**Background**
A consumer toy brand wants a remote control stunt car for children of six and up, made under contract. The car has a clear shell with coloured gears turning inside it. It must tumble and get going again, because a child loses interest in a car that has to be fetched. The handset (2.4 GHz) is a separate order.

**Goals**
- Drive both ways, steer, and throw itself over on command.
- Get moving again by remote after landing on its tail or its back.
- At least ten coloured gears turn in view as it drives; lamps and tunes.
- At least 0.5 m/s on a hard floor.
- 4.5 V from three AAA cells (IEC LR03, 10.5 x 44.5 mm); 0.7 h of play at 2.5 W on average.

**Constraints**
- 200,000 cars a year.
- Fits a carton window 150 mm long, 140 mm wide and 140 mm high.
- At most 350 g with cells.
- A child pulls any wheel, or any other part it can grip, outward with 90 N, or pushes across the middle of a tyre with 90 N. Nothing comes off and no axle stays bent.
- Children hold and twist moving parts while the motors run; no gear may break.
- Drops of 0.85 m onto a hard floor.
- Homes at 0 to 40 °C, up to 80% humidity.
- EN 71-1 and IEC 62115. Cells sit behind a screwed door whose screw stays with it.
- At most 7 US dollars ex works, without cells and handset.
- The maker is a contract toy factory with its own toolroom, plastics shop, spray and pad-printing lines and assembly halls. Its suppliers cover die casting, electronics, springs, turned and headed parts, stampings, rubber, film, textiles, motors and packaging.

## Design

**What decides the layout**

1. **The car drives right way up and recovers from its back.** The obvious alternative is a car whose wheels stand taller than its body, so that it runs either way up. Two wheels in a row within 150 mm can be 75 mm across at most. Cells, drive, board and display gears stacked up take the roof to about 88 mm, so that car would lie on its roof. I use 55 mm tyres on an 80 mm wheelbase, 135 mm overall.

2. **The front wheels sit on a pod that rolls without end about the car's lengthwise axis.** Two separately driven rear wheels would steer, but could not throw the car over. The front tyres sweep a radius of 66 mm about an axis 27.5 mm above the floor, so a turning pod levers the nose up. A part turn leans the car onto one front wheel and steers it; a full turn is meant to throw it.

3. **The pod's motor stays in the chassis.** In the pod it would need sliding contacts, since its leads would wind up. A shaft drives the pod instead, and no wire crosses the joint.

4. **A tail arm carries two free rollers, their tops 125 mm up.** Reared up, the car rests on its rear tyres and the rollers, pitched to 95°. On its back it lies on the rollers and the front tyres with the shell clear. The rear wheels are then in the air, so the pod has to topple it, and the rollers are only 37 mm wide over both to make that easy. A fixed skid would be cheaper but would drag.

**Two motors of one kind**

5. **Rear drive, 29.9:1.** A 130-size motor gives 7,900 rpm idle and 4.7 mN m at stall.
   - Stages of 8:46 and 10:52 give 264 rpm, or 0.76 m/s on 55 mm tyres.
   - At a quarter of stall torque, near the motor's best efficiency, the car does 0.57 m/s at a full 4.5 V. That suits the running time.
   - Peak torque is 4.7 mN m x 29.9 x 0.75 = 0.105 N m in a reversal at speed, and about two thirds of that from rest.
   - Both rear wheels are fast on one axle.

6. **Pod drive, 66.6:1.**
   - At 350 g with half the weight on the nose, lifting takes at most 1.7 N x 0.052 m = 0.09 N m.
   - Three stages (8:36, 10:36, 9:37) give 4.7 mN m x 66.6 x 0.7 = 0.22 N m at a full 4.5 V, and about 0.14 N m at the 1.1 A that cells and fuses let through to a stalled motor (0.22 x 1.1 / 1.7).
   - The pod turns at 119 rpm idle.

7. **A slip clutch protects the pod gears.** Six dogs with 45° flanks are held by a spring of 20 N, which rises to 27.5 N as they part. At a mean radius of 3.95 mm they slip at about 0.15 N m greased. That lies above the 0.09 N m needed, so a child's twist parts the dogs and spares the teeth, which bear 0.25 N m.

8. **Acetal runs against nylon at every drive mesh.** The loose gears turn on steel pins or on the roll shaft, and both driven shafts run in greased plain bores. Ball bearings would spend the cost aim on shafts that turn at less than 300 rpm.

**A child's hands on the wheels**

9. **The axles are hardened steel.**
   - A 90 N pull at one edge of a tyre sets the ends of both wheel axles. At 2.5 mm they would bend: 90 x 27.5 / 1.53, about 1,600 MPa. They are 3.2 mm thick: 90 x 27.5 / 3.22 = 769 MPa.
   - A 90 N push at mid-tread acts 52.2 mm from the centre line. The rear axle is stepped 4, 3.6 and 3.2 mm; its worst section under the push, at the inner end of the 3.6 mm part, sees 90 x 22.95 / 4.58 = 451 MPa.
   - Cones on the pod carry the front axle out to 39 mm, where the push gives 90 x 13.2 / 3.22 = 369 MPa. The spindle's paddle is 3.85 mm deep, since 3.6 mm would leave only 1.8 mm of acetal under this axle; now 2.05 mm is left.
   - A 90 N pull at the edge of a tail roller would bend a 2 mm axle: 90 x 11 / 0.785, about 1,260 MPa. The roller axle is 2.4 mm thick: 90 x 11 / 1.36 = 728 MPa.
   - All three are hardened to yield above 900 MPa. Their knurls must start a third of the way into each hub or roller: a 3.0 mm root at a hub's mouth would see 934 MPa.

10. **A pull on a rear wheel ends in the chassis.** In normal running a display pinion on the axle meets its bearing after 0.2 mm. Under a hard pull the axle gear takes over: its long hub or its front face bears on the gearbox, which stands between ribs of the chassis with 0.05 mm of play.

**Gears on show without a third motor**

11. **The rear axle drives the whole display.** A pinion on each end turns the flank gears. A crown gear takes the motion up to the top gears, and a camshaft lifts three bars of mock pistons. A third motor would cost money and current.

12. **One 28-tooth gear shape serves seven places in three colours.** With five small coloured gears, twelve turn in view. Centre distances carry 0.25 mm extra: a nylon gear of 15 mm radius that swells about 1.2% at 80% humidity grows 0.18 mm, and two in mesh take up 0.36 mm. Teeth thinned by 0.09 mm each make room for the rest.

**Housing, cells and leads**

13. **Chassis, core and shell stack up.** The chassis holds cells and drives, the core carries board and gears, and the clear shell closes over both. All are ABS, the clear pieces in its transparent grade. Clear polystyrene is cheaper but cracks more readily in a drop. Colour is in the resin, which saves the paint line.

14. **The cells lie at the bottom of the chassis**, where they keep the weight low. Lips keep a reversed cell off its contact. The door hooks in by two tabs, and its necked screw is held by a washer.

15. **Five sockets, no two alike**, so leads cannot be swapped. The board has a resettable fuse for each motor, since children will stall them.

**Making**

- Housings, hubs and rollers: moulded ABS, walls 1.2 to 1.4 mm with about 1° of draft. The core needs three slides for its side pegs, the shell one for the roller axle's hole.
- Gears, camshaft and pod spindle: moulded acetal and nylon. The gates of the three compound drive gears are kept off their rubbing faces.
- Tyres: moulded TPE; four jaws free the tread.
- Rear axle and roll shaft: headed from wire, with reduced ends. Front and roller axles: plain cut wire. All are knurled, hardened and nickel plated.
- Contacts: stamped strip. Springs: coiled.
- Bought: motors with pinions, pins, screws, switch, speaker, lamps, connectors, cells.

**Assembly and service**

1. Fit contacts and switch to the chassis.
2. Mesh the pod drive in a nest, set it down as one and screw on its cover.
3. Build the rear gearbox, drop it in and screw it down.
4. Lay the core upside down beside the chassis; fit lamps, speaker and board, and plug in. The long leads are sized for this, and fold behind a fence when the core is closed.
5. Screw on the core; add camshaft, pistons and display gears.
6. Fit the rollers to the shell and screw it on with four screws from below.
7. Close the pod round the front axle and spindle, then press on the wheels.
8. Put in the cells and shut the door. Later, only the door need be opened.

**Check against the brief**

- Envelope: met, 135 x 126 x 125 mm in 150 x 140 x 140 mm.
- Mass: about 304 g by my tally of the pieces, under 350 g; to be weighed.
- Gears in view: met, twelve coloured.
- Lamps and tunes: four lamps and a speaker are fitted; the firmware is still to be written.
- Speed: to be tested. Behind their 0.9 ohm even fresh cells give 4.1 V at 0.4 A, so about 0.51 m/s. Tired cells will lower that, and the 29.9:1 may have to come down.
- Cells: met, three LR03 in series give 4.5 V, and the door's screw stays in the door.
- Running time: to be tested. At 2.5 W it looks possible; hard play draws about 1 A, and 0.7 Ah at that current is doubtful from AAA cells, so the firmware may have to cap it.
- Steering, throwing over, recovery: to be tested. From rest I do not expect the rear drive to lift the nose; the driver must reverse at speed or use the pod.
- 90 N across a tyre: the steel of both axles holds by the sums above; the plastic hubs, bearings and pod spindle are to be tested. 90 N outward: the steel of all three axles holds by the sums above, even for a pull at one edge of a tyre or roller; the pressed hubs and rollers, the pod and the tail arm are to be tested. If a pull test strips the tyre first, it must be bonded to its hub; the model has it only stretched on.
- Twisting: to be tested. The pod has a clutch; the rear drive has none. A wheel forced back against its motor puts 4.7 mN m x 29.9 / 0.75 / 13 mm = 14 N on the axle gear's teeth; their stress must be worked out.
- Weak spot: a 90 N fore-and-aft pull on one front tyre puts 4.7 N m on the pod's 6 mm acetal spindle: about 220 MPa if the acetal bore it alone, against some 65 at yield. The pod's rear edge must land on the body's nose, 1.2 mm away, before the spindle breaks. That isn't shown yet; if the sum fails, the gap must shrink.
- Drops, temperature and damp, EN 71-1, IEC 62115: to be tested.
- Volume: not shown. 200,000 cars a year take 1.4 million large gears; mould cavities and line times are still to be planned.
- Cost: not costed; a full costing against 7 dollars must precede release. Shared gears and wheels, plain bores, a single motor type and unpainted resin serve it.

design.py (build123d, millimetres) builds the pieces and their assembly, and ends with product, the parts list, where each made piece names the folder of its shop programs. Its other words: bodies: what moves as one, the first standing still; joins: how the copies of a body hold; joints: a tree, each at 0 in the pose drawn; holds_by: the pair that keeps a setting, or hand, or load; flexible: thin and springy; stops: copies that meet at the end of a range; couples: gears, screws, belts and cables; followers: pushed along until they touch; rolls: how it runs on the floor; cables: drawn only; order: each copy with the way it comes from, and how far; show: about six seconds of the product at work; along: threaded on before the wire is fixed; yearly: how many are made in a year; spec: the ratings, loads, sizes and flows of such a product; drives: what moves each axis. Part 1 of 3:

FILE: design.py
"""Clear gear stunt car: x forward, y to the driver's left, z up, origin on the floor under the rear axle."""
import math
from functools import cache

from build123d import *


# ---- Moulding and fastening
WALL, CLEAR_WALL, CORE_WALL, RIB, DRAFT, SLIGHT = 1.2, 1.4, 1.3, 1.2, 1.0, 0.7  # the usual draft, and that of ribs, posts and bores
CORNER_R, CLEAR_CORNER_R, ROOT_R = WALL / 2, CLEAR_WALL / 2, 0.4  # inside corners between walls, and the roots of ribs and bosses
SCREW_D, SCREW_LONG, SCREW_SHORT, SCREW_HEAD_D = 2.3, 8, 6, 4.4
PILOT_D, PASS_D, BOSS_D, WELL_D, WELL_OUT_D = 1.95, 2.7, 4.8, 5.0, 7.4
TIGHT, KNURLED, GLUED, RUN, END_PLAY, LEAD_IN = 0.05, 0.03, 0.15, 0.15, 0.2, 0.3  # interference, plain and on a knurl in ABS; play for glue

# ---- Wheels, axles, tail rollers
TYRE_R, WHEELBASE, TYRE_INNER_Y = 27.5, 80, 43
AXLE_Z, TAIL_R = TYRE_R, 26  # the tail stays 1.5 inside the tyres, which sink 0.6 when the car rears up onto its rollers
TREAD_PITCHES, LUG_H = 24, 0.8
TYRE_LIP_R, TYRE_LIP_H, TREAD_MID, TREAD_R, TYRE_SHOULDER_R, DRUM_R, DRUM_WALL = 22.3, 2, 9.2, 18, 7, 23.6, 1.2
HUB_RING_R, HUB_SHOULDER_Z, HUB_FACE_Z, HUB_WEB_Z, SPOKES = 14, 17.4, 19.4, 16.6, 5
HUB_BOSS_D, HUB_BOSS_Z, TYRE_WALL, TYRE_STRETCH = 6.7, -3.7, 1.25, 0.5
AXLE_D, AXLE_L, AXLE_PLAY = 3.2, 98, 0.15
REAR_AXLE_D, SEAT_D, KNURL, STEP_CONE = 4, 3.6, 0.1, 30  # journals; seats of the axle pinions; how far a knurl stands proud
SHOULDER_GROOVES_R = (22.2, 23.6)
ROLLER_X, ROLLER_Z, ROLLER_R, ROLLER_W, ROLLER_INNER_Y = -8.8, 114, 11, 7, 10.6
ROLLER_BOSS_Z, ROLLER_AXLE_D, ROLLER_AXLE_L = -1.1, 2.4, 33
ROLLER_BEARING_D = ROLLER_AXLE_D + 2 * KNURL + 0.1  # a knurl passes through

# ---- 130-size motor (axis z, front face on z = 0)
MOTOR_D, MOTOR_FLAT, MOTOR_L, MOTOR_NOSE_D, MOTOR_NOSE_L = 20, 15, 25, 6, 1.6
MOTOR_TAIL_D, MOTOR_TAIL_L, MOTOR_SHAFT_D, MOTOR_SHAFT_L, MOTOR_EDGE_R = 10, 2, 2, 9.5, 0.6
ARMATURE_D, ARMATURE_Z, COMMUTATOR_D, COMMUTATOR_Z = 12.6, (-3, -17), 4, -22.8
MOTOR_STALL, MOTOR_RPM = 0.0047, 7900  # N m and idle speed at 4.5 V
PINION_START, PINION_W = 2.4, 5

# ---- Drive gears
FINE, SHIFT, FINE_SLACK, PIN_D = 0.5, 0.25, 0.05, 2  # module, pinion shift, added to each centre distance
MOTOR_TEETH, STEP_TEETH, STEP_PINION_TEETH, AXLE_TEETH = 8, 46, 10, 52  # rear drive 29.9:1
ROLL_TEETH, ROLL_PINION_TEETH, LAY_PINION_TEETH, CLUTCH_TEETH = 36, 10, 9, 37  # pod drive 66.6:1 in three stages
WHEEL_W, SECOND_WHEEL_W, HUB_D, HUB_H = 2.5, 2.3, 7, 0.2
# A gate's vestige runs clear outside the case's thrust boss and inside the chassis's thrust rib; the first roll gear's lies in a notch
THRUST_BOSS_D, STEP_GATE_R, THRUST_RIB_R, LAY_GATE_R, GATE_NOTCH = 3.4, 2.8, 2.8, 1.7, 0.5
PIN_SEAT, PIN_PLAY, LAND = 0.04, 0.12, 7.8  # play of a pin in its seats and of a gear on its pin; longest bore without draft


def polar(r, degrees, about=(0, 0)):
    return about[0] + r * math.cos(math.radians(degrees)), about[1] + r * math.sin(math.radians(degrees))


def span(module, teeth_a, teeth_b, slack):
    """Centre distance of two spur gears."""
    return module * (teeth_a + teeth_b) / 2 + slack


def between(a, to_a, b, to_b):
    """The centre that lies to_a from a and to_b from b, to the right of the line from a to b."""
    d = math.dist(a, b)
    turn = math.acos((to_a**2 + d**2 - to_b**2) / (2 * to_a * d))
    return polar(to_a, math.degrees(math.atan2(b[1] - a[1], b[0] - a[0]) - turn), a)


# ---- Rear gearbox: places are (x, z), levels are y
AXLE_AT = (0, AXLE_Z)
STEP_AT = polar(span(FINE, AXLE_TEETH, STEP_PINION_TEETH, FINE_SLACK), 53.5, AXLE_AT)
DRIVE_MOTOR_AT = polar(span(FINE, STEP_TEETH, MOTOR_TEETH, FINE_SLACK), 157, STEP_AT)
CASE_WALL, CASE_RIM_Y, CASE_FLOOR_Y, STEP_FLOOR_Y, DRIVE_MOTOR_Y = 1.2, 23.2, 19.4, 14.2, 12
AXLE_ROOM_R, STEP_ROOM_R, AXLE_TUBE_D, JOURNAL_D, JOURNAL_Y = 13.8, 12.5, 5.4, 6.5, 28.8
LID_SCREWS, LID_DOWELS = [(13.4, 54.4), (16.3, 25), (-8.9, 13.6)], [(19.4, 50.5), (11, 16)]
CASE_SCREW, WING_X, SADDLE_W = (8, -22), 11.5, 9
RESTING_EAR = LID_SCREWS[1]  # it stands over a rib of the chassis, so that the motor can't swing the gearbox forward in a fall
AXLE_GEAR_HUB, STOP_RIBS_X, STOP_PLAY = 5.3, (-1.5, 3), 0.05  # the hub and the ribs take a hard pull on a wheel
STEP_WHEEL_Y, AXLE_GEAR_Y, AXLE_GEAR_W, STEP_PIN_Y, STEP_PIN_L = 15.2, 19.9, 3, 11.2, 14

# ---- Pod drive: all shafts lie along x at axle height
ROLL_MOTOR_Y = span(FINE, MOTOR_TEETH, ROLL_TEETH, FINE_SLACK)
LAY_Y = -span(FINE, ROLL_PINION_TEETH, ROLL_TEETH, FINE_SLACK)
ROLL_MOTOR_X, ROLL_REAR_X, ROLL_FRONT_X, ROLL_END_X = 48.8, 51.2, 67.6, 69.8
FIRST_WHEEL_X, SECOND_WHEEL_X, COLLAR_X, COLLAR_D, COLLAR_L = 51.6, 54.8, 57.6, 5, 0.8
CLUTCH_GEAR_X, CLUTCH_GEAR_W, CLUTCH_HUB_D, CLUTCH_HUB_L, SPRING_POCKET = 60.7, 4.6, 4.6, 1.3, 2.6
DOG_H, DOGS, DOG_R0, DOG_R1, DOG_FLANK = 0.6, 6, 3, 5.3, 45
SPRING_WIRE, SPRING_D, SPRING_COILS, SPRING_FREE = 0.7, 5, 2.5, 6.6  # 20 N fitted, 27.5 N with the dogs parted
CLUTCH_SLIP = 0.15  # N m on greased dogs (0.22 dry); levering the nose up takes 0.09 at most, and the teeth bear 0.25
ROLL_SHAFT_X, ROLL_SHAFT_L, ROLL_TIP_X, LAY_PIN_X, LAY_PIN_L = 49.3, 27.2, 70.5, 49.3, 20
ROLL_SHAFT_D, CLUTCH_SEAT_D = 2.5, 3  # the roll shaft, and its seat for the clutch gear
SPINDLE_D, PADDLE_W, PADDLE_H, PADDLE_X0, PADDLE_X1, POD_PEG_X, POD_PEG_D = 6, 8, 3.85, 76.6, 89.5, 86.5, 2.6
LAY_WALL_X = 58.3  # in front of the second roll gear's wheel, whose teeth clear the round corner at the end of its play
ROLL_ROOM = [(ROLL_REAR_X, -21.2), (LAY_WALL_X, -21.2), (LAY_WALL_X, -15.2), (ROLL_FRONT_X, -15.2), (ROLL_FRONT_X, 14.3), (ROLL_REAR_X, 14.3)]
ROLL_BOX = [(ROLL_MOTOR_X, -22.2), (LAY_WALL_X + WALL, -22.2), (LAY_WALL_X + WALL, -16.4), (ROLL_END_X, -16.4), (ROLL_END_X, 15.4), (ROLL_MOTOR_X, 15.4)]
COVER_TOP, COVER_SCREWS, COVER_DOWELS, DOWEL_D = 38.7, [(54, 19.4), (30.5, -4.6)], [(60.4, 19), (45.2, -3.6)], 2
CRADLE_X = (26.4, 45.2)

# ---- Display gears
COARSE, COARSE_SLACK, LARGE_TEETH, SMALL_TEETH, CROWN_PINION_TEETH, CROWN_TEETH = 1, 0.25, 28, 14, 10, 15
LARGE_W, SMALL_W, IDLER_W, LARGE_RIM_R = 4, 5.4, 6.4, 11.2
LARGE_PEG_D, SMALL_PEG_D, CROWN_POST_D, PEG_PLAY, BARB, BARB_L = 7, 5, 3.5, 0.25, 0.5, 1.2
LARGE_LARGE, LARGE_SMALL, SMALL_SMALL = (span(COARSE, a, b, COARSE_SLACK) for a, b in ((LARGE_TEETH, LARGE_TEETH), (LARGE_TEETH, SMALL_TEETH), (SMALL_TEETH, SMALL_TEETH)))
FLANK_Y, FLANK_PINION_Y, CAM_PINION_Y = 29.3, 26.1, 24
CAM_AT = (60.5, 44)
RIGHT_REAR_AT = polar(LARGE_SMALL, 94, AXLE_AT)
FLANK_PINION_AT = polar(SMALL_SMALL, 170, CAM_AT)
RIGHT_FRONT_AT = between(RIGHT_REAR_AT, LARGE_LARGE, FLANK_PINION_AT, LARGE_SMALL)
LEFT_REAR_AT = polar(LARGE_SMALL, 66, AXLE_AT)
LEFT_FRONT_AT = polar(LARGE_LARGE, -23, LEFT_REAR_AT)
TOP_GEAR_Z, IDLER_Z, CROWN_Z = 68.5, 65.9, 64.1
CROWN_R, CROWN_TOOTH_H, CROWN_PINION_W = 8.9, 2, 4.3
# Root and tip of a crown tooth: radius and half thickness at its inner and its outer end; the tip is relieved for backlash
CROWN_TOOTH = [(7, 0.6, CROWN_R - 0.1, 0.9), (7.6, 0.25, CROWN_R - 0.4, 0.25)]
TOP_REAR_AT = (RIGHT_REAR_AT[0], 0)
TOP_FRONT_AT = (TOP_REAR_AT[0] + LARGE_LARGE, 0)
CROWN_AT = (RIGHT_REAR_AT[0], -23.8)
IDLER_AT = between(CROWN_AT, span(COARSE, CROWN_PINION_TEETH, SMALL_TEETH, COARSE_SLACK), TOP_REAR_AT, LARGE_SMALL)
CROSS_MESH = 0.95  # how far the teeth of the tail gear and the top gear reach into each other
LARGE_TIP_R = COARSE * (LARGE_TEETH + 2) / 2
TAIL_GEAR_X, TAIL_GEAR_Z = TOP_REAR_AT[0] - LARGE_TIP_R + CROSS_MESH, TOP_GEAR_Z - LARGE_TIP_R + CROSS_MESH

# ---- Camshaft, pistons, piston block
CAM_SHAFT_D, CAM_FLAT, CAM_END_Y, LOBE_R, LOBE_W, THROW = 4, 1.3, 30.5, 3.2, 3, 1
PISTON_X, PISTON_PITCH_X, PISTON_PITCH_Y, PISTON_D = 53, 11.2, 12.3, 8.6
PISTON_FRONT_H, PISTON_REAR_H, BRIDGE_H, STEM_D, STEM_L = 7.6, 8.8, 2.3, 2.5, 7
BLOCK_TOP, BLOCK_PEGS, BLOCK_PEG_D, BLOCK_PEG_L = 53.6, [(38.5, -13), (38.5, 13)], 2.5, 4

# ---- Chassis and battery bay (three IEC LR03 cells, 10.5 x 44.5)
FLOOR_Z, FLANGE_Z, SILL_Z = 6, 14, 16.5
BAY_X0, BAY_X1, BAY_HALF, BAY_TOP, CELL_PITCH, CELL_Z, CELL_L = -14, 35.4, 16.3, 18.3, 10.8, 12.8, 44.3
DOOR_X0, DOOR_X1, DOOR_HALF, DOOR_SLIDE, DOOR_SCREW, DOOR_WELL_H = -14.5, 36, 17.1, 1.8, (40.4, 0), 2
DOOR_EAR_X, DOOR_EAR_L, DOOR_TAB_Y, DOOR_TAB_W, DOOR_TAB_ROOT = -7, 10, 20.4, 4, 2.4
CONTACT_HALF, CONTACT_Z, CONTACT_H, TAB_W, TAB_H, STRIP_T, DIMPLE_D, DIMPLE_H = 4.8, 7.7, 10.4, 2.6, 5, 0.3, 2, 0.7
SLOT_W, LIP_H = 0.5, 1.5  # the lips stand 0.5 over the dimples: only a cell's plus pip reaches one
CELL_SPRING_WIRE, CELL_SPRING_D, CELL_SPRING_COILS, CELL_SPRING_FREE = 0.45, 5.2, 3, 7  # 2.9 to 4.4 N on cells of 43.3 to 44.5
CELL_SPRING_FITTED = BAY_X1 - BAY_X0 - 2 * STRIP_T - DIMPLE_H - CELL_L
DOOR_SCREW_L, DOOR_THREAD_L, NECK_D, WASHER_D, WASHER_BORE, WASHER_T = 12, 5, 1.6, 4.5, 1.7, 0.5  # the captive screw and its washer
FENCE_X, FENCE_Y, FENCE_TOP = (12, 19), -23.5, 35  # keeps the spare length of the leads from under the core's rim
SWITCH_AT, SWITCH_Z, SWITCH_SIZE = (43, -14.6), 10, (6.7, 12.7, 6.4)  # SS-12D10
KNOB, KNOB_L, SWITCH_TRAVEL, SWITCH_PITCH, SWITCH_PIN_L = 3.9, 5, 2.2, 4.7, 4
LUGS = [(x, y) for x in (24, -11) for y in (-31.4, 31.4)]
NOSE_POSTS, NOSE_POST_Z = [(68, -20.8), (68, 20.8)], AXLE_Z + 2
TAIL_POSTS, TAIL_POST_Z, LUG_TOP = [(-17.3, -21), (-17.3, 21)], 55, 22

# ---- Core: plans are given at its foot, and narrow by the draft
CORE_HALF, CORE_FRONT_HALF, CORE_REAR_X, CORE_TAIL_X = 28.8, 24.1, -15.2, -21.7
TAIL_NOTCH = (-19.8, 16)  # x and z: the rear wall stops over the chassis's round tail
LEAD_CLIPS_X, LEAD_CLIP_Y, LEAD_CLIP_Z = (-6.5, 4), -24.9, 53.5
CORE_TOP, SHOULDER_Z, LEDGE_Z, DECK_Z, STEP_Z, TROUGH_Z = 68, 59, 52, 49.5, 38.5, 41
DECK_RIBS_X = (51, 53.6, 56.2)
SHOULDER_LAMPS, TAIL_LAMPS, LAMP_D, LAMP_RIM_D = [(27.6, -24.3), (27.6, 24.3)], [(-17.4, -13), (-17.4, 13)], 3, 3.8
SPEAKER_AT, SPEAKER_D, SPEAKER_T, SPEAKER_Y = (47, 25.7), 23, 3.4, -24.3
BOARD_Z, BOARD_T, BOARD_SCREWS = 61.5, 1.2, [(-7.5, -3), (18, 14.8)]  # upper face; the parts hang below
BOARD_PLAN = [(-11.5, -7), (21.5, -7), (21.5, -18.5), (31.5, -18.5), (31.5, 18.5), (-4.5, 18.5), (-11.5, 11.3)]
EH, PH, ZH = (2.5, 3.8, 2.5, 6, 8.1), (2, 4.5, 1.95, 6, 8), (1.5, 3.5, 1.5, 4.5, 5.6)  # JST series: pitch, width, length beyond the end ways, height, height with the plug
# No two sockets are alike, so that leads can't be swapped; the ways lie along y, and the pod motor's middle one is empty
SOCKET_KINDS = {"supply": (EH, 2), "drive": (PH, 2), "roll": (PH, 3), "speaker": (ZH, 2), "lamps": (ZH, 8)}
SOCKET_X, AERIAL_AT = 27.6, (-9.2, 10)
SOCKETS = {"supply": (SOCKET_X, 0.7), "drive": (SOCKET_X, -7.1), "roll": (SOCKET_X, 9.5), "speaker": (SOCKET_X, -13.6), "lamps": (18.6, 1.8)}
BOARD_POST, BOARD_POST_D = (SOCKET_X, -10.5), 2  # behind the board, between the pins of two sockets: it takes the push of the plugs

# ---- Shell and pod
NOSE_X, POD_X = 73.2, 74.4
# x, half width at the sill, height of the shoulder and of the crown, corner radius; the rolling front tyres pass 1.2 outside the shoulders
BODY_ROWS = [(-29, 38.5, 50, 56, 4), (-21, 38.6, 60, 64.5, 4), (-13, 38.7, 66.2, 69.5, 4), (-2, 38.9, 67.5, 69.8, 4), (11, 38.8, 65.2, 68, 4), (24, 38.2, 61.8, 66, 4.5), (36, 37.3, 59, 64, 5),
             (47, 36, 57.3, 62.8, 5), (56, 34.7, 54.2, 61.8, 6.4), (63, 33.9, 53.8, 60.6, 6), (69, 33.3, 50.6, 55, 7), (75, 32.8, 42, 43.5, 8)]
# z, rear x, front x, half width
CANOPY_ROWS = [(54, -22.4, 64.5, 35.6), (59, -22.3, 62.4, 35.4), (64, -22.2, 58.6, 34.9), (69, -22, 53.4, 33.5), (74, -21.4, 46.6, 30.2), (79.5, -19.2, 35.5, 23.6),
               (82.7, -16, 25.8, 17.4), (84.8, -11, 15, 10)]
CANOPY_WIDEST_X = 2
# x, (y, z) of the crease, (y, z) of the outer edge
FIN_ROWS = [(-21, (40.6, 69.2), (51.6, 62.6)), (-2.5, (40.4, 66), (48.6, 60.4)), (16, (39.6, 62.2), (44.6, 55.4)), (34.5, (33.6, 54.5), (35.4, 46))]
ARM_HALF, ARM_ROOT_Z, ARM_TIP_R, ARM_RIB_Y = 9.1, 92.5, 4.8, 5
STUD_AT = (48.5, 0)
# x from the front axle, half width, height of the shoulder and of the crown over the axle, corner radius
POD_ROWS = [(-7, 33, 15, 16.3, 8), (0, 33.2, 13.6, 15.6, 7.5), (7, 32, 10.2, 13.2, 6), (14, 29.8, 6, 9.4, 3.4), (19, 27.6, 4, 6.4, 2), (24, 25, 3.2, 4.2, 1.4)]
BUMPER_RIBS, FOG_LAMP_AT, PLATE_HALF = (-11.4, -4.4, 4.4, 11.4), (16.6, 22), 9.5
POD_TIP_X, POD_CONE_Y, POD_SCREWS, POD_DOWELS = 22.2, 39, [(6.2, -24.6), (6.2, 24.6)], [(13.5, -15), (13.5, 15)]

SIDE = Plane.XZ  # sketched as (x, z); its levels count toward -y
FRONT = Plane.YZ  # sketched as (y, z); its levels count toward +x
CUT = Mode.SUBTRACT


# ---- Sketches and features that the pieces share
def tan(degrees):
    return math.tan(math.radians(degrees))


def rect(u0, u1, v0, v1):
    return [(u0, v0), (u1, v0), (u1, v1), (u0, v1)]


def both_sides(half):
    """A plan that is symmetric about v = 0, from its corners on the plus side."""
    return [*half, *((p[0], -p[1], *p[2:]) for p in reversed(half) if p[1])]


def outline(corners, r=0.0, inset=0.0, on=Plane.XY, level=0.0):
    """Sketch through corners (u, v) or (u, v, radius), moved in by inset."""
    spots = [Vector(p[0], p[1]) for p in corners]
    hand = math.copysign(1, sum(a.cross(b).Z for a, b in zip(spots, spots[1:] + spots[:1])))
    ends = []
    for k, spot in enumerate(spots):
        into, out = (spot - spots[k - 1]).normalized(), (spots[(k + 1) % len(spots)] - spot).normalized()
        convex = math.copysign(1, into.cross(out).Z * hand)
        half = math.acos(into.dot(out)) / 2
        inward = (out - into).normalized()
        tip = spot + inward * (convex * inset / math.cos(half))
        radius = corners[k][2] if len(corners[k]) > 2 else r
        if radius:
            radius = max(radius - convex * inset, 0.3)
            ends.append([tip - into * radius * math.tan(half), tip + inward * radius * (1 / math.cos(half) - 1), tip + out * radius * math.tan(half)])
        else:
            ends.append([tip])
    edges = []
    for here, there in zip(ends, ends[1:] + ends[:1]):
        edges += [Edge.make_three_point_arc(*here)] if len(here) > 1 else []
        edges.append(Edge.make_line(here[-1], there[0]))
    return Face(Wire(edges)).transform_shape(on.offset(level).reverse_transform)


def tapered(foot, top):
    """A straight loft between two like outlines, whose flat sides are true planes."""
    sides = [Face(Wire.make_polygon([a @ 0, a @ 1, b @ 1, b @ 0])) if a.geom_type == GeomType.LINE else Shell.make_loft([Wire([a]), Wire([b])], ruled=True).face() for a, b in zip(foot.edges(), top.edges())]
    return Solid(Shell([foot, top, *sides])).fix()


def slab(corners, start, end, r=0.0, draft=DRAFT, inset=0.0, on=Plane.XY, mode=Mode.ADD):
    """Extrudes an outline from one level to another; it narrows on the way by the draft."""
    foot = outline(corners, r, inset, on, start)
    if draft:
        add(tapered(foot, outline(corners, r, inset + abs(end - start) * tan(draft), on, end)), mode=mode)
    else:
        extrude(foot, abs(end - start), dir=on.z_dir * math.copysign(1, end - start), mode=mode)


def pins(places, d, start, end, draft=DRAFT, on=Plane.XY, mode=Mode.ADD):
    """Round bosses or holes from one level to another, d across at the start and narrowing by the draft."""
    way, length = on.z_dir * math.copysign(1, end - start), abs(end - start)
    with Locations(*(Plane(on.from_local_coords((u, v, start)), x_dir=on.x_dir, z_dir=way) for u, v in places)):
        if draft:
            Cone(d / 2, d / 2 - length * tan(draft), length, align=(Align.CENTER, Align.CENTER, Align.MIN), mode=mode)
        else:
            Cylinder(d / 2, length, align=(Align.CENTER, Align.CENTER, Align.MIN), mode=mode)


def holes(places, d, start, end, on=Plane.XY, lead_in=0.0):
    """Straight cored holes, with a chamfer at the start."""
    pins(places, d, start, end, 0, on, CUT)
    if lead_in:
        pins(places, d + 2 * lead_in, start, start + math.copysign(lead_in, end - start), 45, on, CUT)


def bores(places, d, start, end, on=Plane.XY):
    """Cored holes that narrow from a chamfered mouth."""
    pins(places, d, start, end, SLIGHT, on, CUT)
    pins(places, d + 2 * LEAD_IN, start, start + math.copysign(LEAD_IN + 0.1, end - start), 45, on, CUT)


def turned(corners, r=0.0, mode=Mode.ADD):
    """Revolves an outline of (radius, z) about z."""
    revolve(outline(corners, r, on=Plane.XZ), Axis.Z, mode=mode)


def sharp_edges(part, inside=True):
    """The edges at which two faces meet in a sharp inside corner, or in an outside one."""
    beside = {}
    for face in part.faces():
        for edge in face.edges():
            beside.setdefault(edge, []).append((edge, face))
    found = ShapeList()
    for (edge, a), (_, b) in (pair for pair in beside.values() if len(pair) == 2):
        n, m = a.normal_at(edge @ 0.5), b.normal_at(edge @ 0.5)
        if n.get_angle(m) > 30 and (n.cross(m).dot(edge % 0.5) < 0) == inside:
            found.append(edge)
    return found


def level(at, z):
    return abs(at.Z - z) < 0.1


def blend(body, r, where=lambda at: True, longer=0.0, inside=True):
    """Rounds the sharp inside corners of a body, or the outside ones of a room that is to be cut from it; they are picked by their middles and lengths."""
    fillet(ShapeList(edge for edge in sharp_edges(body.part, inside) if where(edge @ 0.5) and edge.length > longer).sort_by(SortBy.LENGTH, reverse=True), r)


def gear_outline(module, teeth, shift=0.0, level=0.0):
    """Involute teeth of 20 degrees with round roots, the first one on +x, thinned for backlash."""
    pitch, angle = module * teeth / 2, math.radians(20)
    base, tip, root = pitch * math.cos(angle), pitch + module * (1 + shift - 0.1 * (shift > 0)), pitch - module * (1.25 - shift)
    involute = lambda a: math.tan(a) - a
    half = lambda r: math.degrees((math.pi / 2 + 2 * shift * math.tan(angle) - 0.09) / teeth + involute(angle) - involute(math.acos(min(base / r, 1))))
    foot = max(base, root + 0.35 * module)
    flank = [foot, (foot + tip) / 2, tip]
    edges = []
    for k in range(teeth):
        at = lambda r, side, k=k: (*polar(r, 360 * k / teeth + side * half(r)), level)
        edges += [Edge.make_three_point_arc(*(at(r, -1) for r in flank)), Edge.make_line(at(tip, -1), at(tip, 1)), Edge.make_three_point_arc(*(at(r, 1) for r in flank[::-1]))]
        edges.append(Edge.make_three_point_arc(at(foot, 1), at(root, 0, k + 0.5), at(foot, -1, k + 1)))
    return Face(Wire(edges))


def motor_outline(grow=0.0, on=Plane.XY, level=0.0):
    """Section of the 130 can, with its flats toward v."""
    r, flat = MOTOR_D / 2 + grow, MOTOR_FLAT / 2 + grow
    u = math.sqrt(r**2 - flat**2)
    edges = [Edge.make_three_point_arc((u, -flat), (r, 0), (u, flat)), Edge.make_line((u, flat), (-u, flat)), Edge.make_three_point_arc((-u, flat), (-r, 0), (-u, -flat)), Edge.make_line((-u, -flat), (u, -flat))]
    return Face(Wire(edges)).transform_shape(on.offset(level).reverse_transform)


def arch(x, foot, half, shoulder, crown, r):
    """Section of a body across x: drafted sides, round shoulders and a crowned top."""
    side = half - (shoulder - foot) * tan(DRAFT)
    base, corner, apex = Vector(x, half, foot), Vector(x, side, shoulder), Vector(x, 0, 2 * crown - shoulder)
    low, high = corner + (base - corner).normalized() * r, corner + (apex - corner).normalized() * r
    apex.Z = 2 * crown - high.Z
    high = corner + (apex - corner).normalized() * r
    far = lambda p: Vector(p.X, -p.Y, p.Z)
    return Face(Wire([Edge.make_line(base, low), Edge.make_bezier(low, corner, high), Edge.make_bezier(high, apex, far(high)), Edge.make_bezier(far(high), far(corner), far(low)),
                      Edge.make_line(far(low), far(base)), Edge.make_line(far(base), base)]))


def thinner(rows, k, column, inset, sink=0.0):
    """How far a size of row k moves, so that the wall is inset thick square to the slope."""
    a, b = rows[max(k - 1, 0)], rows[min(k + 1, len(rows) - 1)]
    slope = abs((b[column] - a[column]) / (b[0] - a[0]))
    return inset * math.hypot(1, slope) - sink * slope


def arches(rows, foot, inset):
    """Sections of a body, or of the room that lies inset under its skin."""
    return [arch(x, foot, half - thinner(rows, k, 1, inset), shoulder - thinner(rows, k, 2, inset), crown - thinner(rows, k, 3, inset), max(r - 0.7 * inset, 0.6))
            for k, (x, half, shoulder, crown, r) in enumerate(rows)]


def egg(z, rear, front, half):
    """Plan of the canopy at one height: full behind, pointed in front."""
    x = min(CANOPY_WIDEST_X, (rear + front) / 2)
    quarter = lambda end, side, full: [(x, side * half, z), (x + full * (end - x), side * half, z), (end, side * full * half, z), (end, 0, z)]
    return Face(Wire([Edge.make_bezier(*quarter(front, 1, 0.52)), Edge.make_bezier(*quarter(front, -1, 0.52)[::-1]), Edge.make_bezier(*quarter(rear, -1, 0.8)), Edge.make_bezier(*quarter(rear, 1, 0.8)[::-1])]))


# ---- Shell
SHELL_PLAN = both_sides([(NOSE_X, 60), (-22.5, 60), (-17, 38.5, 6), (-23.2, 27.5, 7), (-23.5, 0, 300)])
NOSE_SLOT = [(-4.6, SILL_Z - 1), (4.6, SILL_Z - 1), (4, AXLE_Z + 4, 3.5), (-4, AXLE_Z + 4, 3.5)]
KEEPERS = [(CROWN_AT, CROWN_POST_D, CROWN_Z + WALL + CROWN_PINION_W), (IDLER_AT, SMALL_PEG_D, IDLER_Z + IDLER_W)]


def canopy_sections(inset):
    """Toward the top, where the canopy lies flat, the wall is made by sinking the sections rather than by narrowing them."""
    sections = []
    for k, (z, rear, front, half) in enumerate(CANOPY_ROWS):
        sink = inset * (k / (len(CANOPY_ROWS) - 1)) ** 2
        moved = [thinner(CANOPY_ROWS, k, column, inset, sink) for column in (1, 2, 3)]
        sections.append(egg(z - sink, rear + moved[0], front - moved[1], half - moved[2]))
    return sections


@cache
def shell_form(inset):
    """The shell's outer body, or the room that lies inset under its skin."""
    foot = SILL_Z - inset
    with BuildPart() as form:
        loft(arches(BODY_ROWS, foot, inset))
        # fins over the rear wheels
        for side in (-1, 1):
            loft([outline([(side * 29, foot), (side * (edge[0] + (edge[1] - foot) * tan(2) - inset), foot), (side * (edge[0] - inset), edge[1] - 0.8 * inset),
                           (side * (crease[0] - 0.2 * inset), crease[1] - 1.6 * inset), (side * 29, crease[1] - 8 - 1.6 * inset)], on=FRONT, level=x) for x, crease, edge in FIN_ROWS])
        slab(SHELL_PLAN, foot - 1, 90, inset=inset, mode=Mode.INTERSECT)
        loft(canopy_sections(inset))
        # roof plinth, falling toward the front
        roof = Plane((0, 0, 87.8 - inset), x_dir=(1, 0, -tan(6)), z_dir=(tan(6), 0, 1))
        loft([outline(both_sides([(29, 13, 8), (-17.4, 15.6, 4)]), inset=1.1 * inset, level=74), outline(both_sides([(23.5, 10.6, 6.5), (-15.8, 13, 3)]), inset=1.1 * inset, on=roof)], ruled=True)
        # tail arm: a flared foot and a tapered tube
        rear, top = ROLLER_X - ARM_TIP_R, ROLLER_Z + ARM_TIP_R
        root = outline(rect(rear - 0.5, 3.4, -ARM_HALF - 0.4, ARM_HALF + 0.4), 2, inset, level=ARM_ROOT_Z)
        loft([outline(both_sides([(12 - 0.6 * inset, 10.8), (rear - 1.3, 11.6)]), 2, inset, level=84.6), root], ruled=True)
        loft([root, outline(rect(rear, -6.2 + 0.4 * inset, -ARM_HALF, ARM_HALF), 2, inset, level=top - inset)], ruled=True)
    return form.part


@cache
def wheel_arches():
    """What the shell leaves open round the rear wheels."""
    with BuildPart() as room:
        extrude(outline([(-40, 5), (31, 5), (28.2, 48, 18), (8, 59.4, 30), (-40, 50)], on=SIDE), 70, both=True)
        slab(rect(-50, 40, -25, 25), 0, 70, draft=-3, mode=CUT)
        slab(rect(-50, -12, -33, 33), 0, 70, draft=-3, mode=CUT)  # the rear wall keeps fingers from the axle pinions
    return room.part


def shell_trim():
    """Headlamps, the bonnet's horseshoe and nose pad, the roof stud and the step round the plinth, which stand proud of the skin."""
    with BuildPart() as layer:
        loft(arches(BODY_ROWS, SILL_Z, -0.6))
        loft(canopy_sections(-0.6))
    with BuildPart() as trim:
        for side in (-1, 1):
            extrude(Face(Wire.make_ellipse(6.4, 2.3, Plane((62, side * 27.4, 45), x_dir=(1, -side * tan(6), 0), z_dir=(0, 0, 1)))), 17, dir=(0, 0, 1))
        slab([(52.6, -7.2, 6.5), (68, -7.2), (68, -6), (53.8, -6, 5.3), (53.8, 6, 5.3), (68, 6), (68, 7.2), (52.6, 7.2, 6.5)], 50, 75, draft=0)
        slab(rect(69.4, NOSE_X - 1, -6.2, 6.2), 44, 51, r=0.5)
        pins([STUD_AT], 5, 66, 78)
        pins([STUD_AT], 2.4, 66, 78, draft=-DRAFT, mode=CUT)
        slab(both_sides([(27.6, 13.4, 9), (-14, 16.2, 3)]), 78, 87)
        add(layer.part, mode=Mode.INTERSECT)
    return trim.part


def shell_posts():
    """Screw posts, what keeps the crown gear, the idler and the rear top gear down, and the ribs that bear the roller axle."""
    with BuildPart() as posts:
        pins(NOSE_POSTS, BOSS_D, NOSE_POST_Z, 60, draft=-SLIGHT)
        for x, y in NOSE_POSTS:
            slab(rect(x, NOSE_X, y - 0.8, y + 0.8), NOSE_POST_Z, 60, draft=-SLIGHT)
        pins(TAIL_POSTS, BOSS_D, TAIL_POST_Z, 76, draft=-SLIGHT)
        for at, d, top in KEEPERS:
            pins([at], d + 3.2, top + 2 * END_PLAY, 88, draft=-SLIGHT)
        way = (Vector(IDLER_AT) - Vector(CROWN_AT)).normalized()
        across = Vector(-way.Y, way.X) * RIB / 2
        a, b = Vector(CROWN_AT) + way * 3, Vector(IDLER_AT) - way * 3.7
        slab([tuple(p)[:2] for p in (a - across, b - across, b + across, a + across)], 74, 88, draft=-SLIGHT)
        # a blade over the top gear's rim holds it in mesh with the tail gear when the car is overturned
        rim, over = TOP_REAR_AT[0] - LARGE_RIM_R - 0.4, TOP_GEAR_Z + LARGE_W + END_PLAY
        slab(rect(-25, rim, -0.45, 0.45), over, ARM_ROOT_Z, draft=-SLIGHT)
        slab([(rim - 1.4, over), (-26, over), (-26, over + 3)], -1, 1, draft=0, on=SIDE, mode=CUT)
        for y in (-ARM_RIB_Y, ARM_RIB_Y):
            slab(rect(ROLLER_X - 6, ROLLER_X + 6, y - 0.5, y + 0.5), ROLLER_Z - 3, ROLLER_Z + ARM_TIP_R, draft=-SLIGHT)
        add(shell_form(CLEAR_WALL / 2), mode=Mode.INTERSECT)
        bores(NOSE_POSTS, PILOT_D, NOSE_POST_Z, 45)
        bores(TAIL_POSTS, PILOT_D, TAIL_POST_Z, 66)
        for at, d, top in KEEPERS:
            pins([at], d + 0.4, top + 2 * END_PLAY, 88, draft=SLIGHT, mode=CUT)
    return posts.part


def shell_room():
    with BuildPart() as room:
        add(shell_form(CLEAR_WALL))
        blend(room, CLEAR_CORNER_R, lambda at: at.Z > SILL_Z and (abs(at.Y) > 35 or 80 < at.Z < ARM_ROOT_Z), longer=1, inside=False)
        blend(room, ROOT_R, lambda at: at.Z > ROLLER_Z, inside=False)
    return room.part


def make_shell():
    with BuildPart() as shell:
        add(shell_form(0))
        blend(shell, CLEAR_CORNER_R, lambda at: abs(at.Y) < 34.5 and at.Z > SHOULDER_Z and (at.X > -18 or abs(at.Y) < 29))
        add(shell_trim())
        add(shell_room(), mode=CUT)
        add(wheel_arches(), mode=CUT)
        add(shell_posts())
        slab(NOSE_SLOT, NOSE_X - 3, NOSE_X + 1, draft=0, on=FRONT, mode=CUT)
        holes([(ROLLER_X, ROLLER_Z)], ROLLER_BEARING_D, -ARM_HALF - 1, ARM_HALF + 1, SIDE)
        pins([(-10.2, 0)], 4, ROLLER_Z + ARM_TIP_R, ROLLER_Z + ARM_TIP_R - 0.3, draft=30, mode=CUT)
    return shell.part


# ---- Pod: each half is drawn with its joint face on z = 0, about the middle of the front axle
POD_REAR = POD_X - WHEELBASE
POD_PLAN = both_sides([(POD_REAR, 40), (8, 40), (POD_TIP_X - 5, 27.5, 3), (POD_TIP_X + 1.2, 0, 75)])
POD_PEG = (POD_PEG_X - WHEELBASE, 0)
POD_CONE = (11, 30, 6.6)  # across at its foot, y of the foot, across at its tip


@cache
def pod_form(inset):
    with BuildPart() as form:
        loft(arches(POD_ROWS, -inset, inset))
        slab(POD_PLAN, -inset - 0.5, 20, inset=inset, mode=Mode.INTERSECT)
    return form.part


def pod_seats():
    """Hollows of the axle cones, and the seats of the front axle and the spindle."""
    foot, y, tip = POD_CONE
    with BuildPart() as seats:
        for side in (-1, 1):
            pins([(0, 0)], foot - 2.6, side * (y - 1), side * (POD_CONE_Y - 2), math.degrees(math.atan2((foot - tip) / 2, POD_CONE_Y - y)), SIDE)
        pins([(0, 0)], AXLE_D + AXLE_PLAY, -POD_CONE_Y - 1, POD_CONE_Y + 1, 0, SIDE)
        pins([(0, 0)], SPINDLE_D + TIGHT, POD_REAR - 1, POD_REAR + 2.2, 0, FRONT)
    return seats.part


def pod_half(posts):
    """Skin, bonnet panel and scoop, grille bar, fog lamps, bumper and axle cones, with the posts and ribs of one half."""
    foot, y, tip = POD_CONE
    with BuildPart() as layer:
        loft(arches(POD_ROWS, -1, -0.8))
    with BuildPart() as trim:
        slab(both_sides([(POD_REAR + 1, 14.4), (11.4, 12.4, 9)]), 5, 20)
        slab([(-2.6, -10.4), (7.6, -9, 7), (7.6, 9, 7), (-2.6, 10.4)], 5, 20, draft=-DRAFT, mode=CUT)
        slab([(13.8, -11.4, 0.7), (15.2, 0, 60), (13.8, 11.4, 0.7), (15.6, 11.4, 0.7), (17, 0, 60), (15.6, -11.4, 0.7)], 4, 14, draft=SLIGHT)
        for side in (-1, 1):
            at = (FOG_LAMP_AT[0], side * FOG_LAMP_AT[1], 3)
            extrude(Face(Wire.make_ellipse(3.6, 1.2, Plane(at, x_dir=(-tan(13), side, 0), z_dir=(0, 0, 1)))), 7, dir=(0, 0, 1))
        for at in BUMPER_RIBS:
            slab(rect(18.2, 20.8, at - 0.7, at + 0.7), 3, 9, r=0.5, draft=SLIGHT)
        add(layer.part, mode=Mode.INTERSECT)
    with BuildPart() as panel:
        loft(arches(POD_ROWS, -1, -0.4))
        slab(both_sides([(POD_REAR + 0.6, 15.4), (17.6, 14, 4)]), 4.5, 20, mode=Mode.INTERSECT)
    with BuildPart() as plate:
        slab(POD_PLAN, 0, 2.6, inset=-0.6)
        slab(rect(18, 30, -PLATE_HALF, PLATE_HALF), 0, 3, mode=Mode.INTERSECT)
    with BuildPart() as lip:
        slab(POD_PLAN, 0, 1.2, inset=-0.3)
        slab(rect(15, 30, -26, 26), 0, 3, mode=Mode.INTERSECT)
    with BuildPart() as room:
        add(pod_form(CLEAR_WALL))
        add(posts, mode=CUT)
        blend(room, CLEAR_CORNER_R, lambda at: at.Z > 0.1, inside=False)
    with BuildPart() as half:
        for side in (-1, 1):
            pins([(0, 0)], foot, side * y, side * POD_CONE_Y, math.degrees(math.atan2((foot - tip) / 2, POD_CONE_Y - y)), SIDE)
        split(bisect_by=Plane.XY)
        add(pod_form(0))
        blend(half, CLEAR_CORNER_R)
        for relief in (panel, trim, lip, plate):
            add(relief.part)
        add(room.part, mode=CUT)
        add(pod_seats(), mode=CUT)
    return half.part


def pod_ribs(gap):
    """Two angled ribs guide the axle, and their ends grip the spindle's paddle."""
    for side in (-1, 1):
        slab([(x, side * y) for x, y in ((POD_REAR + 0.5, 13), (2.3, 13), (2.3, gap), (2.3 + RIB, gap), (2.3 + RIB, 13 + RIB), (POD_REAR + 0.5, 13 + RIB))], 0, 18, draft=-SLIGHT)
    pins(POD_DOWELS, 4, 0, 12, draft=-SLIGHT)


def make_pod_top():
    with BuildPart() as posts:
        pod_ribs(PADDLE_W / 2 - RIB)
        pins(POD_SCREWS, BOSS_D, 0, 16, draft=-SLIGHT)
        pins([POD_PEG], 4, 0, 16, draft=-SLIGHT)
    with BuildPart() as top:
        add(pod_half(posts.part))
        pins([POD_PEG], POD_PEG_D - 0.1, 0, -PADDLE_H - 2.5, draft=SLIGHT)
        pins(POD_DOWELS, DOWEL_D - 0.2, 0, -2, draft=SLIGHT)
        bores(POD_SCREWS, PILOT_D, 0, 8)
    return top.part


def pod_wells():
    """Screw wells of the lower half, cored from outside."""
    with BuildPart() as wells:
        pins(POD_SCREWS, WELL_D, CLEAR_WALL, 18, draft=-DRAFT)
    return wells.part


def make_pod_bottom():
    with BuildPart() as posts:
        pod_ribs(PADDLE_W / 2 + TIGHT)
        pins(POD_SCREWS, WELL_OUT_D, 0, 16, draft=-DRAFT)
        pins([POD_PEG], 5, PADDLE_H, 16, draft=-SLIGHT)
    with BuildPart() as bottom:
        add(pod_half(posts.part))
        bores([POD_PEG], POD_PEG_D, PADDLE_H, 10)
        bores(POD_DOWELS, DOWEL_D - 0.1, 0, 4.5)
        add(pod_wells(), mode=CUT)
        holes(POD_SCREWS, PASS_D, 0, CLEAR_WALL)
    return bottom.part


# ---- Wheels: axis z, the tyre's inner edge on z = 0
def drum_line(grow=0.0):
    """Outside of the hub's drum, from its rim to the ring round the spokes."""
    return [(DRUM_R + grow, TYRE_LIP_H), (DRUM_R - 0.3 + grow, HUB_SHOULDER_Z - 0.3, 6), (HUB_RING_R + grow, HUB_SHOULDER_Z)]


def tread_section(sunk):
    """Half section of the tyre as a solid disc, sunk below the tops of the lugs."""
    crown = (TYRE_R - TREAD_R, TREAD_MID)
    shoulder = polar(TREAD_R - TYRE_SHOULDER_R, 20, crown)
    start = -math.degrees(math.asin(TREAD_MID / (TREAD_R - sunk)))
    a = [polar(TREAD_R - sunk, angle, crown) for angle in (start, 0, 20)]
    b = [polar(TYRE_SHOULDER_R - sunk, angle, shoulder) for angle in (20, 55, 90)]
    edges = [Edge.make_three_point_arc(*a), Edge.make_three_point_arc(*b), *Wire.make_polygon([b[-1], (0, b[-1][1]), (0, 0), a[0]], close=False).edges()]
    return Face(Wire(edges)).transform_shape(Plane.XZ.reverse_transform)


# lugs as (along the tread, across it); long ones have an arrow head near the middle
OUTER_LONG = [(0.2, -7.6), (2.3, -6.6), (1.6, -5.5), (2.4, -4), (0.9, 0), (0.2, 5), (-1.3, 5), (-1.3, 0), (0, -4), (-0.6, -5.4), (-1.7, -5.7)]
OUTER_SHORT = [(1.6, -4.8), (2.2, -3.4), (0.7, 0), (0.1, 5), (-1.2, 5), (-1.1, 0), (0.3, -3.6)]
INNER_LONG = [(-0.2, 8.8), (-2.3, 7.4), (-1.6, 6.3), (-2.2, 4.8), (-0.9, 0.7), (1.5, 0.7), (0.2, 4.7), (0.7, 6.1), (1.8, 6.6)]
INNER_SHORT = [(-1.5, 5.2), (-2, 3.8), (-0.8, 0.7), (1.2, 0.7), (-0.1, 4.2)]


def make_tyre():
    pitch = 360 / TREAD_PITCHES
    shoulder = polar(TREAD_R - TYRE_SHOULDER_R, 20, (TYRE_R - TREAD_R, TREAD_MID))
    over_shoulder = Plane((shoulder[0], 0, shoulder[1]), x_dir=(0, 1, 0), z_dir=(1, 0, tan(35)))
    lugs = []
    for corners, on, turn in ((OUTER_LONG, over_shoulder, 0), (OUTER_SHORT, over_shoulder, 0.5), (INNER_LONG, FRONT.offset(20), 0.5), (INNER_SHORT, FRONT.offset(20), 0)):
        with BuildPart() as lug:
            revolve(tread_section(0), Axis.Z)
            extrude(outline(corners, on=on), 12, dir=on.z_dir, mode=Mode.INTERSECT)
            revolve(tread_section(LUG_H + 0.3), Axis.Z, mode=CUT)
            for r in SHOULDER_GROOVES_R if on is over_shoulder else ():
                top = shoulder[1] + math.sqrt(TYRE_SHOULDER_R**2 - (r - shoulder[0]) ** 2)
                turned([(r - 0.2, top - 0.45), (r + 0.2, top - 0.45), (r + 0.4, top + 1), (r - 0.4, top + 1)], mode=CUT)
        lugs += [lug.part.rotate(Axis.Z, (k + turn + 0.25) * pitch, transform=True) for k in range(TREAD_PITCHES)]
    with BuildPart() as air:  # under the tread
        revolve(tread_section(LUG_H + TYRE_WALL), Axis.Z)
        turned(rect(HUB_RING_R + 2.5, TYRE_R, 4.5, 22), mode=Mode.INTERSECT)
    with BuildPart() as tyre:
        revolve(tread_section(LUG_H), Axis.Z)
        add(lugs)
        turned([(0, -1), (TYRE_LIP_R, -1), (TYRE_LIP_R, TYRE_LIP_H), *drum_line(-TYRE_STRETCH)[:2], (HUB_RING_R - 0.3, HUB_SHOULDER_Z), (HUB_RING_R - 0.3, 22), (0, 22)], mode=CUT)
        add(air.part, mode=CUT)
    return tyre.part


def spun(corners, degrees):
    return [(*polar(math.hypot(*p[:2]), math.degrees(math.atan2(p[1], p[0])) + degrees), *p[2:]) for p in corners]


def hub_hollow(inset=0.0):
    """The open back of the hub."""
    r, top = DRUM_R - DRUM_WALL + inset, HUB_SHOULDER_Z - DRUM_WALL + inset
    with BuildPart() as hollow:
        turned([(0, 0), (r + 0.04, 0), (r - 0.3, top - 0.3, 4.7), (HUB_RING_R + 1, top), (HUB_RING_R - 0.5, HUB_WEB_Z - DRUM_WALL + inset), (0, HUB_WEB_Z - DRUM_WALL + inset)])
    return hollow.part


def make_hub():
    with BuildPart() as hub:
        turned([(0, TYRE_LIP_H), *drum_line(), (HUB_RING_R - 0.04, HUB_FACE_Z, 0.4), (HUB_RING_R - 1.4, HUB_FACE_Z, 0.4), (HUB_RING_R - 1.7, HUB_WEB_Z), (0, HUB_WEB_Z)])
        add(hub_hollow(), mode=CUT)
        pins([(0, 0)], HUB_BOSS_D, HUB_BOSS_Z, HUB_WEB_Z - 1, draft=-SLIGHT)
        pins([(0, 0)], 4.4, HUB_WEB_Z, HUB_WEB_Z + 1.2, draft=10)
        for k in range(SPOKES):
            turn = 360 * k / SPOKES
            # a V-shaped spoke, the window inside it, and the slot beside it
            slab(spun([(3.4, 0), (11.5, -5.9), (12.1, -4.7), (5.6, 0), (12.1, 4.7), (11.5, 5.9)], turn), HUB_WEB_Z, HUB_FACE_Z - 0.9, draft=3)
            slab(spun([(7.6, 0), (11.5, -2.8), (11.5, 2.8)], turn), HUB_WEB_Z + 0.1, HUB_WEB_Z - 2, r=0.5, draft=3, mode=CUT)
            slab(spun(rect(8.6, 11.6, -0.7, 0.7), turn + 180 / SPOKES), HUB_WEB_Z + 0.1, HUB_WEB_Z - 2, r=0.5, draft=3, mode=CUT)
            # rib behind the face
            loft([outline(spun(rect(2, reach, -half, half), turn + 180 / SPOKES), level=z) for reach, half, z in ((6, 0.5, 0), (8, 0.7, HUB_WEB_Z - 1))], ruled=True)
        holes([(0, 0)], AXLE_D - KNURLED, HUB_BOSS_Z, AXLE_L / 2 - TYRE_INNER_Y, lead_in=LEAD_IN)
        pins([(0, 0)], 1.9, AXLE_L / 2 - TYRE_INNER_Y, HUB_WEB_Z - DRUM_WALL, mode=CUT)
    return hub.part


def make_roller():
    with BuildPart() as roller:
        turned([(ROLLER_R - 1.6, 0, 0.3), (ROLLER_R, 0, 1), (ROLLER_R - 0.1, ROLLER_W, 1.6), (6, ROLLER_W), (5.9, ROLLER_W + 1, 0.3), (4.4, ROLLER_W + 1, 0.3), (4.2, ROLLER_W),
                (0, ROLLER_W), (0, ROLLER_W - WALL), (ROLLER_R - 1.7, ROLLER_W - WALL, 0.6)])
        pins([(0, 0)], 4.8, ROLLER_BOSS_Z, ROLLER_W - 1, draft=-DRAFT)
        for turn in (0, 90):
            slab(spun(rect(-ROLLER_R + 1, ROLLER_R - 1, -0.5, 0.5), turn), 1.2, ROLLER_W - 1, draft=-DRAFT)
        holes([(0, 0)], ROLLER_AXLE_D - KNURLED, ROLLER_BOSS_Z, ROLLER_AXLE_L / 2 - ROLLER_INNER_Y, lead_in=LEAD_IN)  # the axle bottoms, which leaves 0.3 to the arm
    return roller.part


def rod_profile(d, length):
    """Chamfered steel rod along z, about its middle."""
    return [(0, -length / 2), (d / 2 - LEAD_IN, -length / 2), (d / 2, LEAD_IN - length / 2), (d / 2, length / 2 - LEAD_IN), (d / 2 - LEAD_IN, length / 2), (0, length / 2)]

def step_down(large, small, z):
    """The cone between two diameters of a shaft; it ends in the lead-in of the bore whose mouth is at z."""
    end = z + LEAD_IN - TIGHT
    return [(large / 2, end - (large - small) / 2 / tan(STEP_CONE)), (small / 2, end)]


def rear_axle_profile():
    half = [*step_down(REAR_AXLE_D, SEAT_D, JOURNAL_Y + END_PLAY), *step_down(SEAT_D, AXLE_D, TYRE_INNER_Y + HUB_BOSS_Z), *rod_profile(AXLE_D, AXLE_L)[3:]]
    return [*((r, -z) for r, z in reversed(half)), *half]


def make_rear_axle():
    """Stepped, so that each knurl passes freely through the bearings and gears that sit further in. 90 N across a tyre, or outward at its edge, bends no step over 800 MPa."""
    with BuildPart() as axle:  # knurled under the axle gear, the pinions and the hubs; the knurls are drawn plain
        turned(rear_axle_profile())
    return axle.part


def make_front_axle():
    with BuildPart() as axle:
        turned(rod_profile(AXLE_D, AXLE_L))  # knurled under the hubs; the knurls are drawn plain
    return axle.part


def make_roller_axle():
    with BuildPart() as axle:
        turned(rod_profile(ROLLER_AXLE_D, ROLLER_AXLE_L))  # knurled under the rollers; the knurls are drawn plain
    return axle.part


# ---- Core
CORNER_PLAN = [(0, CORE_HALF), (-17.1, CORE_HALF), (CORE_TAIL_X, 24.2)]
TOP_PLAN = [(CORE_REAR_X, -12.6), (1.5, -12.6), (6, -9, 2), (14.5, -9, 4), (19, -14, 4), (19, -20.9), (36, -20.9, 2), (36, 20.9, 2), (-6.4, 20.9, 3), (CORE_REAR_X, 12.4)]
CORE_TIERS = [  # plan, height
    (both_sides(CORNER_PLAN), STEP_Z),
    *(([(x, side * y) for x, y in (*CORNER_PLAN, (CORE_TAIL_X, 16.4), (0, 16.4))], TAIL_POST_Z) for side in (-1, 1)),
    (rect(CORE_REAR_X, 24.8, -CORE_HALF, CORE_HALF), SHOULDER_Z),
    (rect(0, 32.6, -CORE_HALF, CORE_HALF), LEDGE_Z),
    (rect(0, 40.6, 0, CORE_HALF), DECK_Z),
    (rect(0, 41.6, -CORE_FRONT_HALF, CORE_FRONT_HALF), LEDGE_Z),
    (both_sides([(0, CORE_FRONT_HALF), (64.6, CORE_FRONT_HALF), (64.6, 20), (67.4, 16.2)]), DECK_Z)]
SHOULDER_BLOCK, SHOULDER_BLOCK_H = rect(14.6, 22.8, -27.5, -19.8), 2.5
DECK_WINDOW = both_sides([(42.6, 17.3), (61.4, 17.3), (65, 14.2)])
STEMS = [(PISTON_X, k * PISTON_PITCH_Y) for k in (-1, 0, 1)]
# place of the thrust face, axis, peg diameter, length of the gear's hub
SIDE_PEGS = [((x, side * y, z), (0, side, 0), d, hub) for (x, z), side, y, d, hub in (
    (RIGHT_REAR_AT, -1, FLANK_Y, LARGE_PEG_D, LARGE_W), (RIGHT_FRONT_AT, -1, FLANK_Y, LARGE_PEG_D, LARGE_W), (FLANK_PINION_AT, -1, FLANK_PINION_Y, SMALL_PEG_D, SMALL_W - 1),
    (LEFT_REAR_AT, 1, FLANK_Y, LARGE_PEG_D, LARGE_W), (LEFT_FRONT_AT, 1, FLANK_Y, LARGE_PEG_D, LARGE_W))] + [((TAIL_GEAR_X, 0, TAIL_GEAR_Z), (-1, 0, 0), LARGE_PEG_D, LARGE_W)]
TOP_PEGS = [((*at, TOP_GEAR_Z), (0, 0, 1), LARGE_PEG_D, LARGE_W) for at in (TOP_REAR_AT, TOP_FRONT_AT)]
PEG_ARM, PEG_BACK, PEG_SLIT = 1.45, 2, 0.9
SPEAKER_LEAD_AT = (SPEAKER_AT[0] - 6, SPEAKER_AT[1])


@cache
def core_form(inset):
    """The core's outer body, or the room that lies inset under its skin."""
    with BuildPart() as form:
        for plan, top in CORE_TIERS:
            slab(plan, FLANGE_Z, top - inset, inset=inset)
        # the top block leans back at its front
        foot, top = 50, CORE_TOP - inset
        plan = lambda front: [(front - 0.02 * inset if p[0] == 36 else p[0] + (foot - FLANGE_Z) * tan(DRAFT) * (p[0] == CORE_REAR_X), *p[1:3 if inset < CORE_WALL else 2]) for p in TOP_PLAN]
        add(tapered(outline(plan(36), inset=inset, level=foot), outline(plan(36 - (top - foot) * tan(8)), inset=inset + (top - foot) * tan(DRAFT), level=top)))
    return form.part


def core_room():
    """The hollow under the skin, round the piston well and the board's bosses."""
    with BuildPart() as pocket:
        slab(SHOULDER_BLOCK, SHOULDER_Z - CORE_WALL - 1, SHOULDER_Z + SHOULDER_BLOCK_H - CORE_WALL, inset=CORE_WALL + 0.2)
        blend(pocket, CORNER_R, lambda at: at.Z > SHOULDER_Z - CORE_WALL, inside=False)
    with BuildPart() as room:
        add(core_form(CORE_WALL))
        slab(rect(41.2, 56, -18.7, 18.7), DECK_Z - 0.5, TROUGH_Z - CORE_WALL, r=1, draft=SLIGHT, mode=CUT)
        pins(BOARD_SCREWS, BOSS_D, BOARD_Z, CORE_TOP - 1, draft=-DRAFT, mode=CUT)
        pins([BOARD_POST], BOARD_POST_D, BOARD_Z, CORE_TOP - 1, draft=-DRAFT, mode=CUT)
        blend(room, CORNER_R, lambda at: at.Z > FLANGE_Z + 0.1 and not level(at, TAIL_POST_Z - CORE_WALL), inside=False)
        add(pocket.part)
    return room.part


def peg_plane(at, axis):
    """x points to the barb."""
    return Plane(at, x_dir=(1, 0, 0) if axis[2] else (0, 0, 1), z_dir=axis)


def snap_peg(at, axis, d, hub, pad):
    """A split peg: its stout back and thrust pad carry the gear, and a slim barbed arm, free from the wall up, keeps it on."""
    on, length = peg_plane(at, axis), hub + END_PLAY
    with BuildPart() as thrust:
        pins([(0, 0)], d + 2.2, -0.1, -pad, -DRAFT, on)
        slab(rect(-d, d / 2 - PEG_ARM - PEG_SLIT, -d, d), -pad, 0, on=on, mode=Mode.INTERSECT)
    with BuildPart() as peg:
        pins([(0, 0)], d + 2 * BARB, length, length + BARB_L, 30, on)
        slab(rect(0, d, -d, d), length, length + BARB_L, draft=0, on=on, mode=Mode.INTERSECT)
        pins([(0, 0)], d, length, length + BARB_L, 18, on)
        pins([(0, 0)], d, -pad, length, 0, on)
        slab(both_sides([(-d, 0.36 * d), (0, 0.36 * d), (0, 0.2 * d), (d, 0.2 * d)]), -pad, length + BARB_L, draft=0, on=on, mode=Mode.INTERSECT)
        slab(rect(PEG_BACK - d / 2, d / 2 - PEG_ARM, -d, d), -pad, length + BARB_L, draft=-SLIGHT, on=on, mode=CUT)
        add(thrust.part)
    return peg.part


def barb_windows():
    """Windows in the roof through which the mould reaches the undersides of the top pegs' barbs."""
    with BuildPart() as windows:
        for at, axis, d, hub in TOP_PEGS:
            slab(rect(at[0] + d / 2 - 0.6, at[0] + d / 2 + 1.3, -0.2 * d - 0.1, 0.2 * d + 0.1), CORE_TOP - CORE_WALL - 0.5, TOP_GEAR_Z + hub + END_PLAY, draft=3, inset=-0.35)
        pins([at[:2] for at, *_ in TOP_PEGS], LARGE_PEG_D, CORE_TOP - CORE_WALL - 1, TOP_GEAR_Z + 5, 0, mode=CUT)
    return windows.part


@cache
def core_openings():
    """What is cored from above: the piston well with the guides of the stems, and the saddles of the camshaft.."""
    seat = (CAM_SHAFT_D + RUN) / 2
    with BuildPart() as room:
        slab(DECK_WINDOW, DECK_Z, TROUGH_Z, r=1.3, draft=3)
        pins(STEMS, 5.2, TROUGH_Z, 45, mode=CUT)
        blend(room, CORNER_R, lambda at: level(at, TROUGH_Z), inside=False)
        pins(STEMS, STEM_D + 0.3, 45, TROUGH_Z - CORE_WALL, 0)
        slab([(CAM_AT[0] - seat, CAM_AT[1]), (CAM_AT[0] + seat, CAM_AT[1]), (CAM_AT[0] + seat + 0.3, DECK_Z), (CAM_AT[0] - seat - 0.3, DECK_Z)], -25, 25, draft=0, on=SIDE)
        pins([CAM_AT], 2 * seat, -25, 25, 0, SIDE)
    return room.part


@cache
def core_notches():
    """What is cored from below through the walls: the way for the pod drive, the seats of the rear gearbox, and the room for the round tail."""
    with BuildPart() as room:
        slab([(-22.6, FLANGE_Z), (22.6, FLANGE_Z), (21.3, COVER_TOP + 0.6), (-21.3, COVER_TOP + 0.6)], 60, 70, draft=0, on=FRONT)
        slab([(-SADDLE_W / 2 - 0.4, FLANGE_Z), (SADDLE_W / 2 + 0.4, FLANGE_Z), (SADDLE_W / 2 + 0.15, AXLE_Z), (-SADDLE_W / 2 - 0.15, AXLE_Z)], -30, 30, draft=0, on=SIDE)
        pins([AXLE_AT], JOURNAL_D + TIGHT, -30, 30, 0, SIDE)
        x, z = TAIL_NOTCH
        slab([(-30, FLANGE_Z), (x + 0.2, FLANGE_Z), (x, z), (-30, z)], -30, 30, draft=0, on=SIDE)
    return room.part
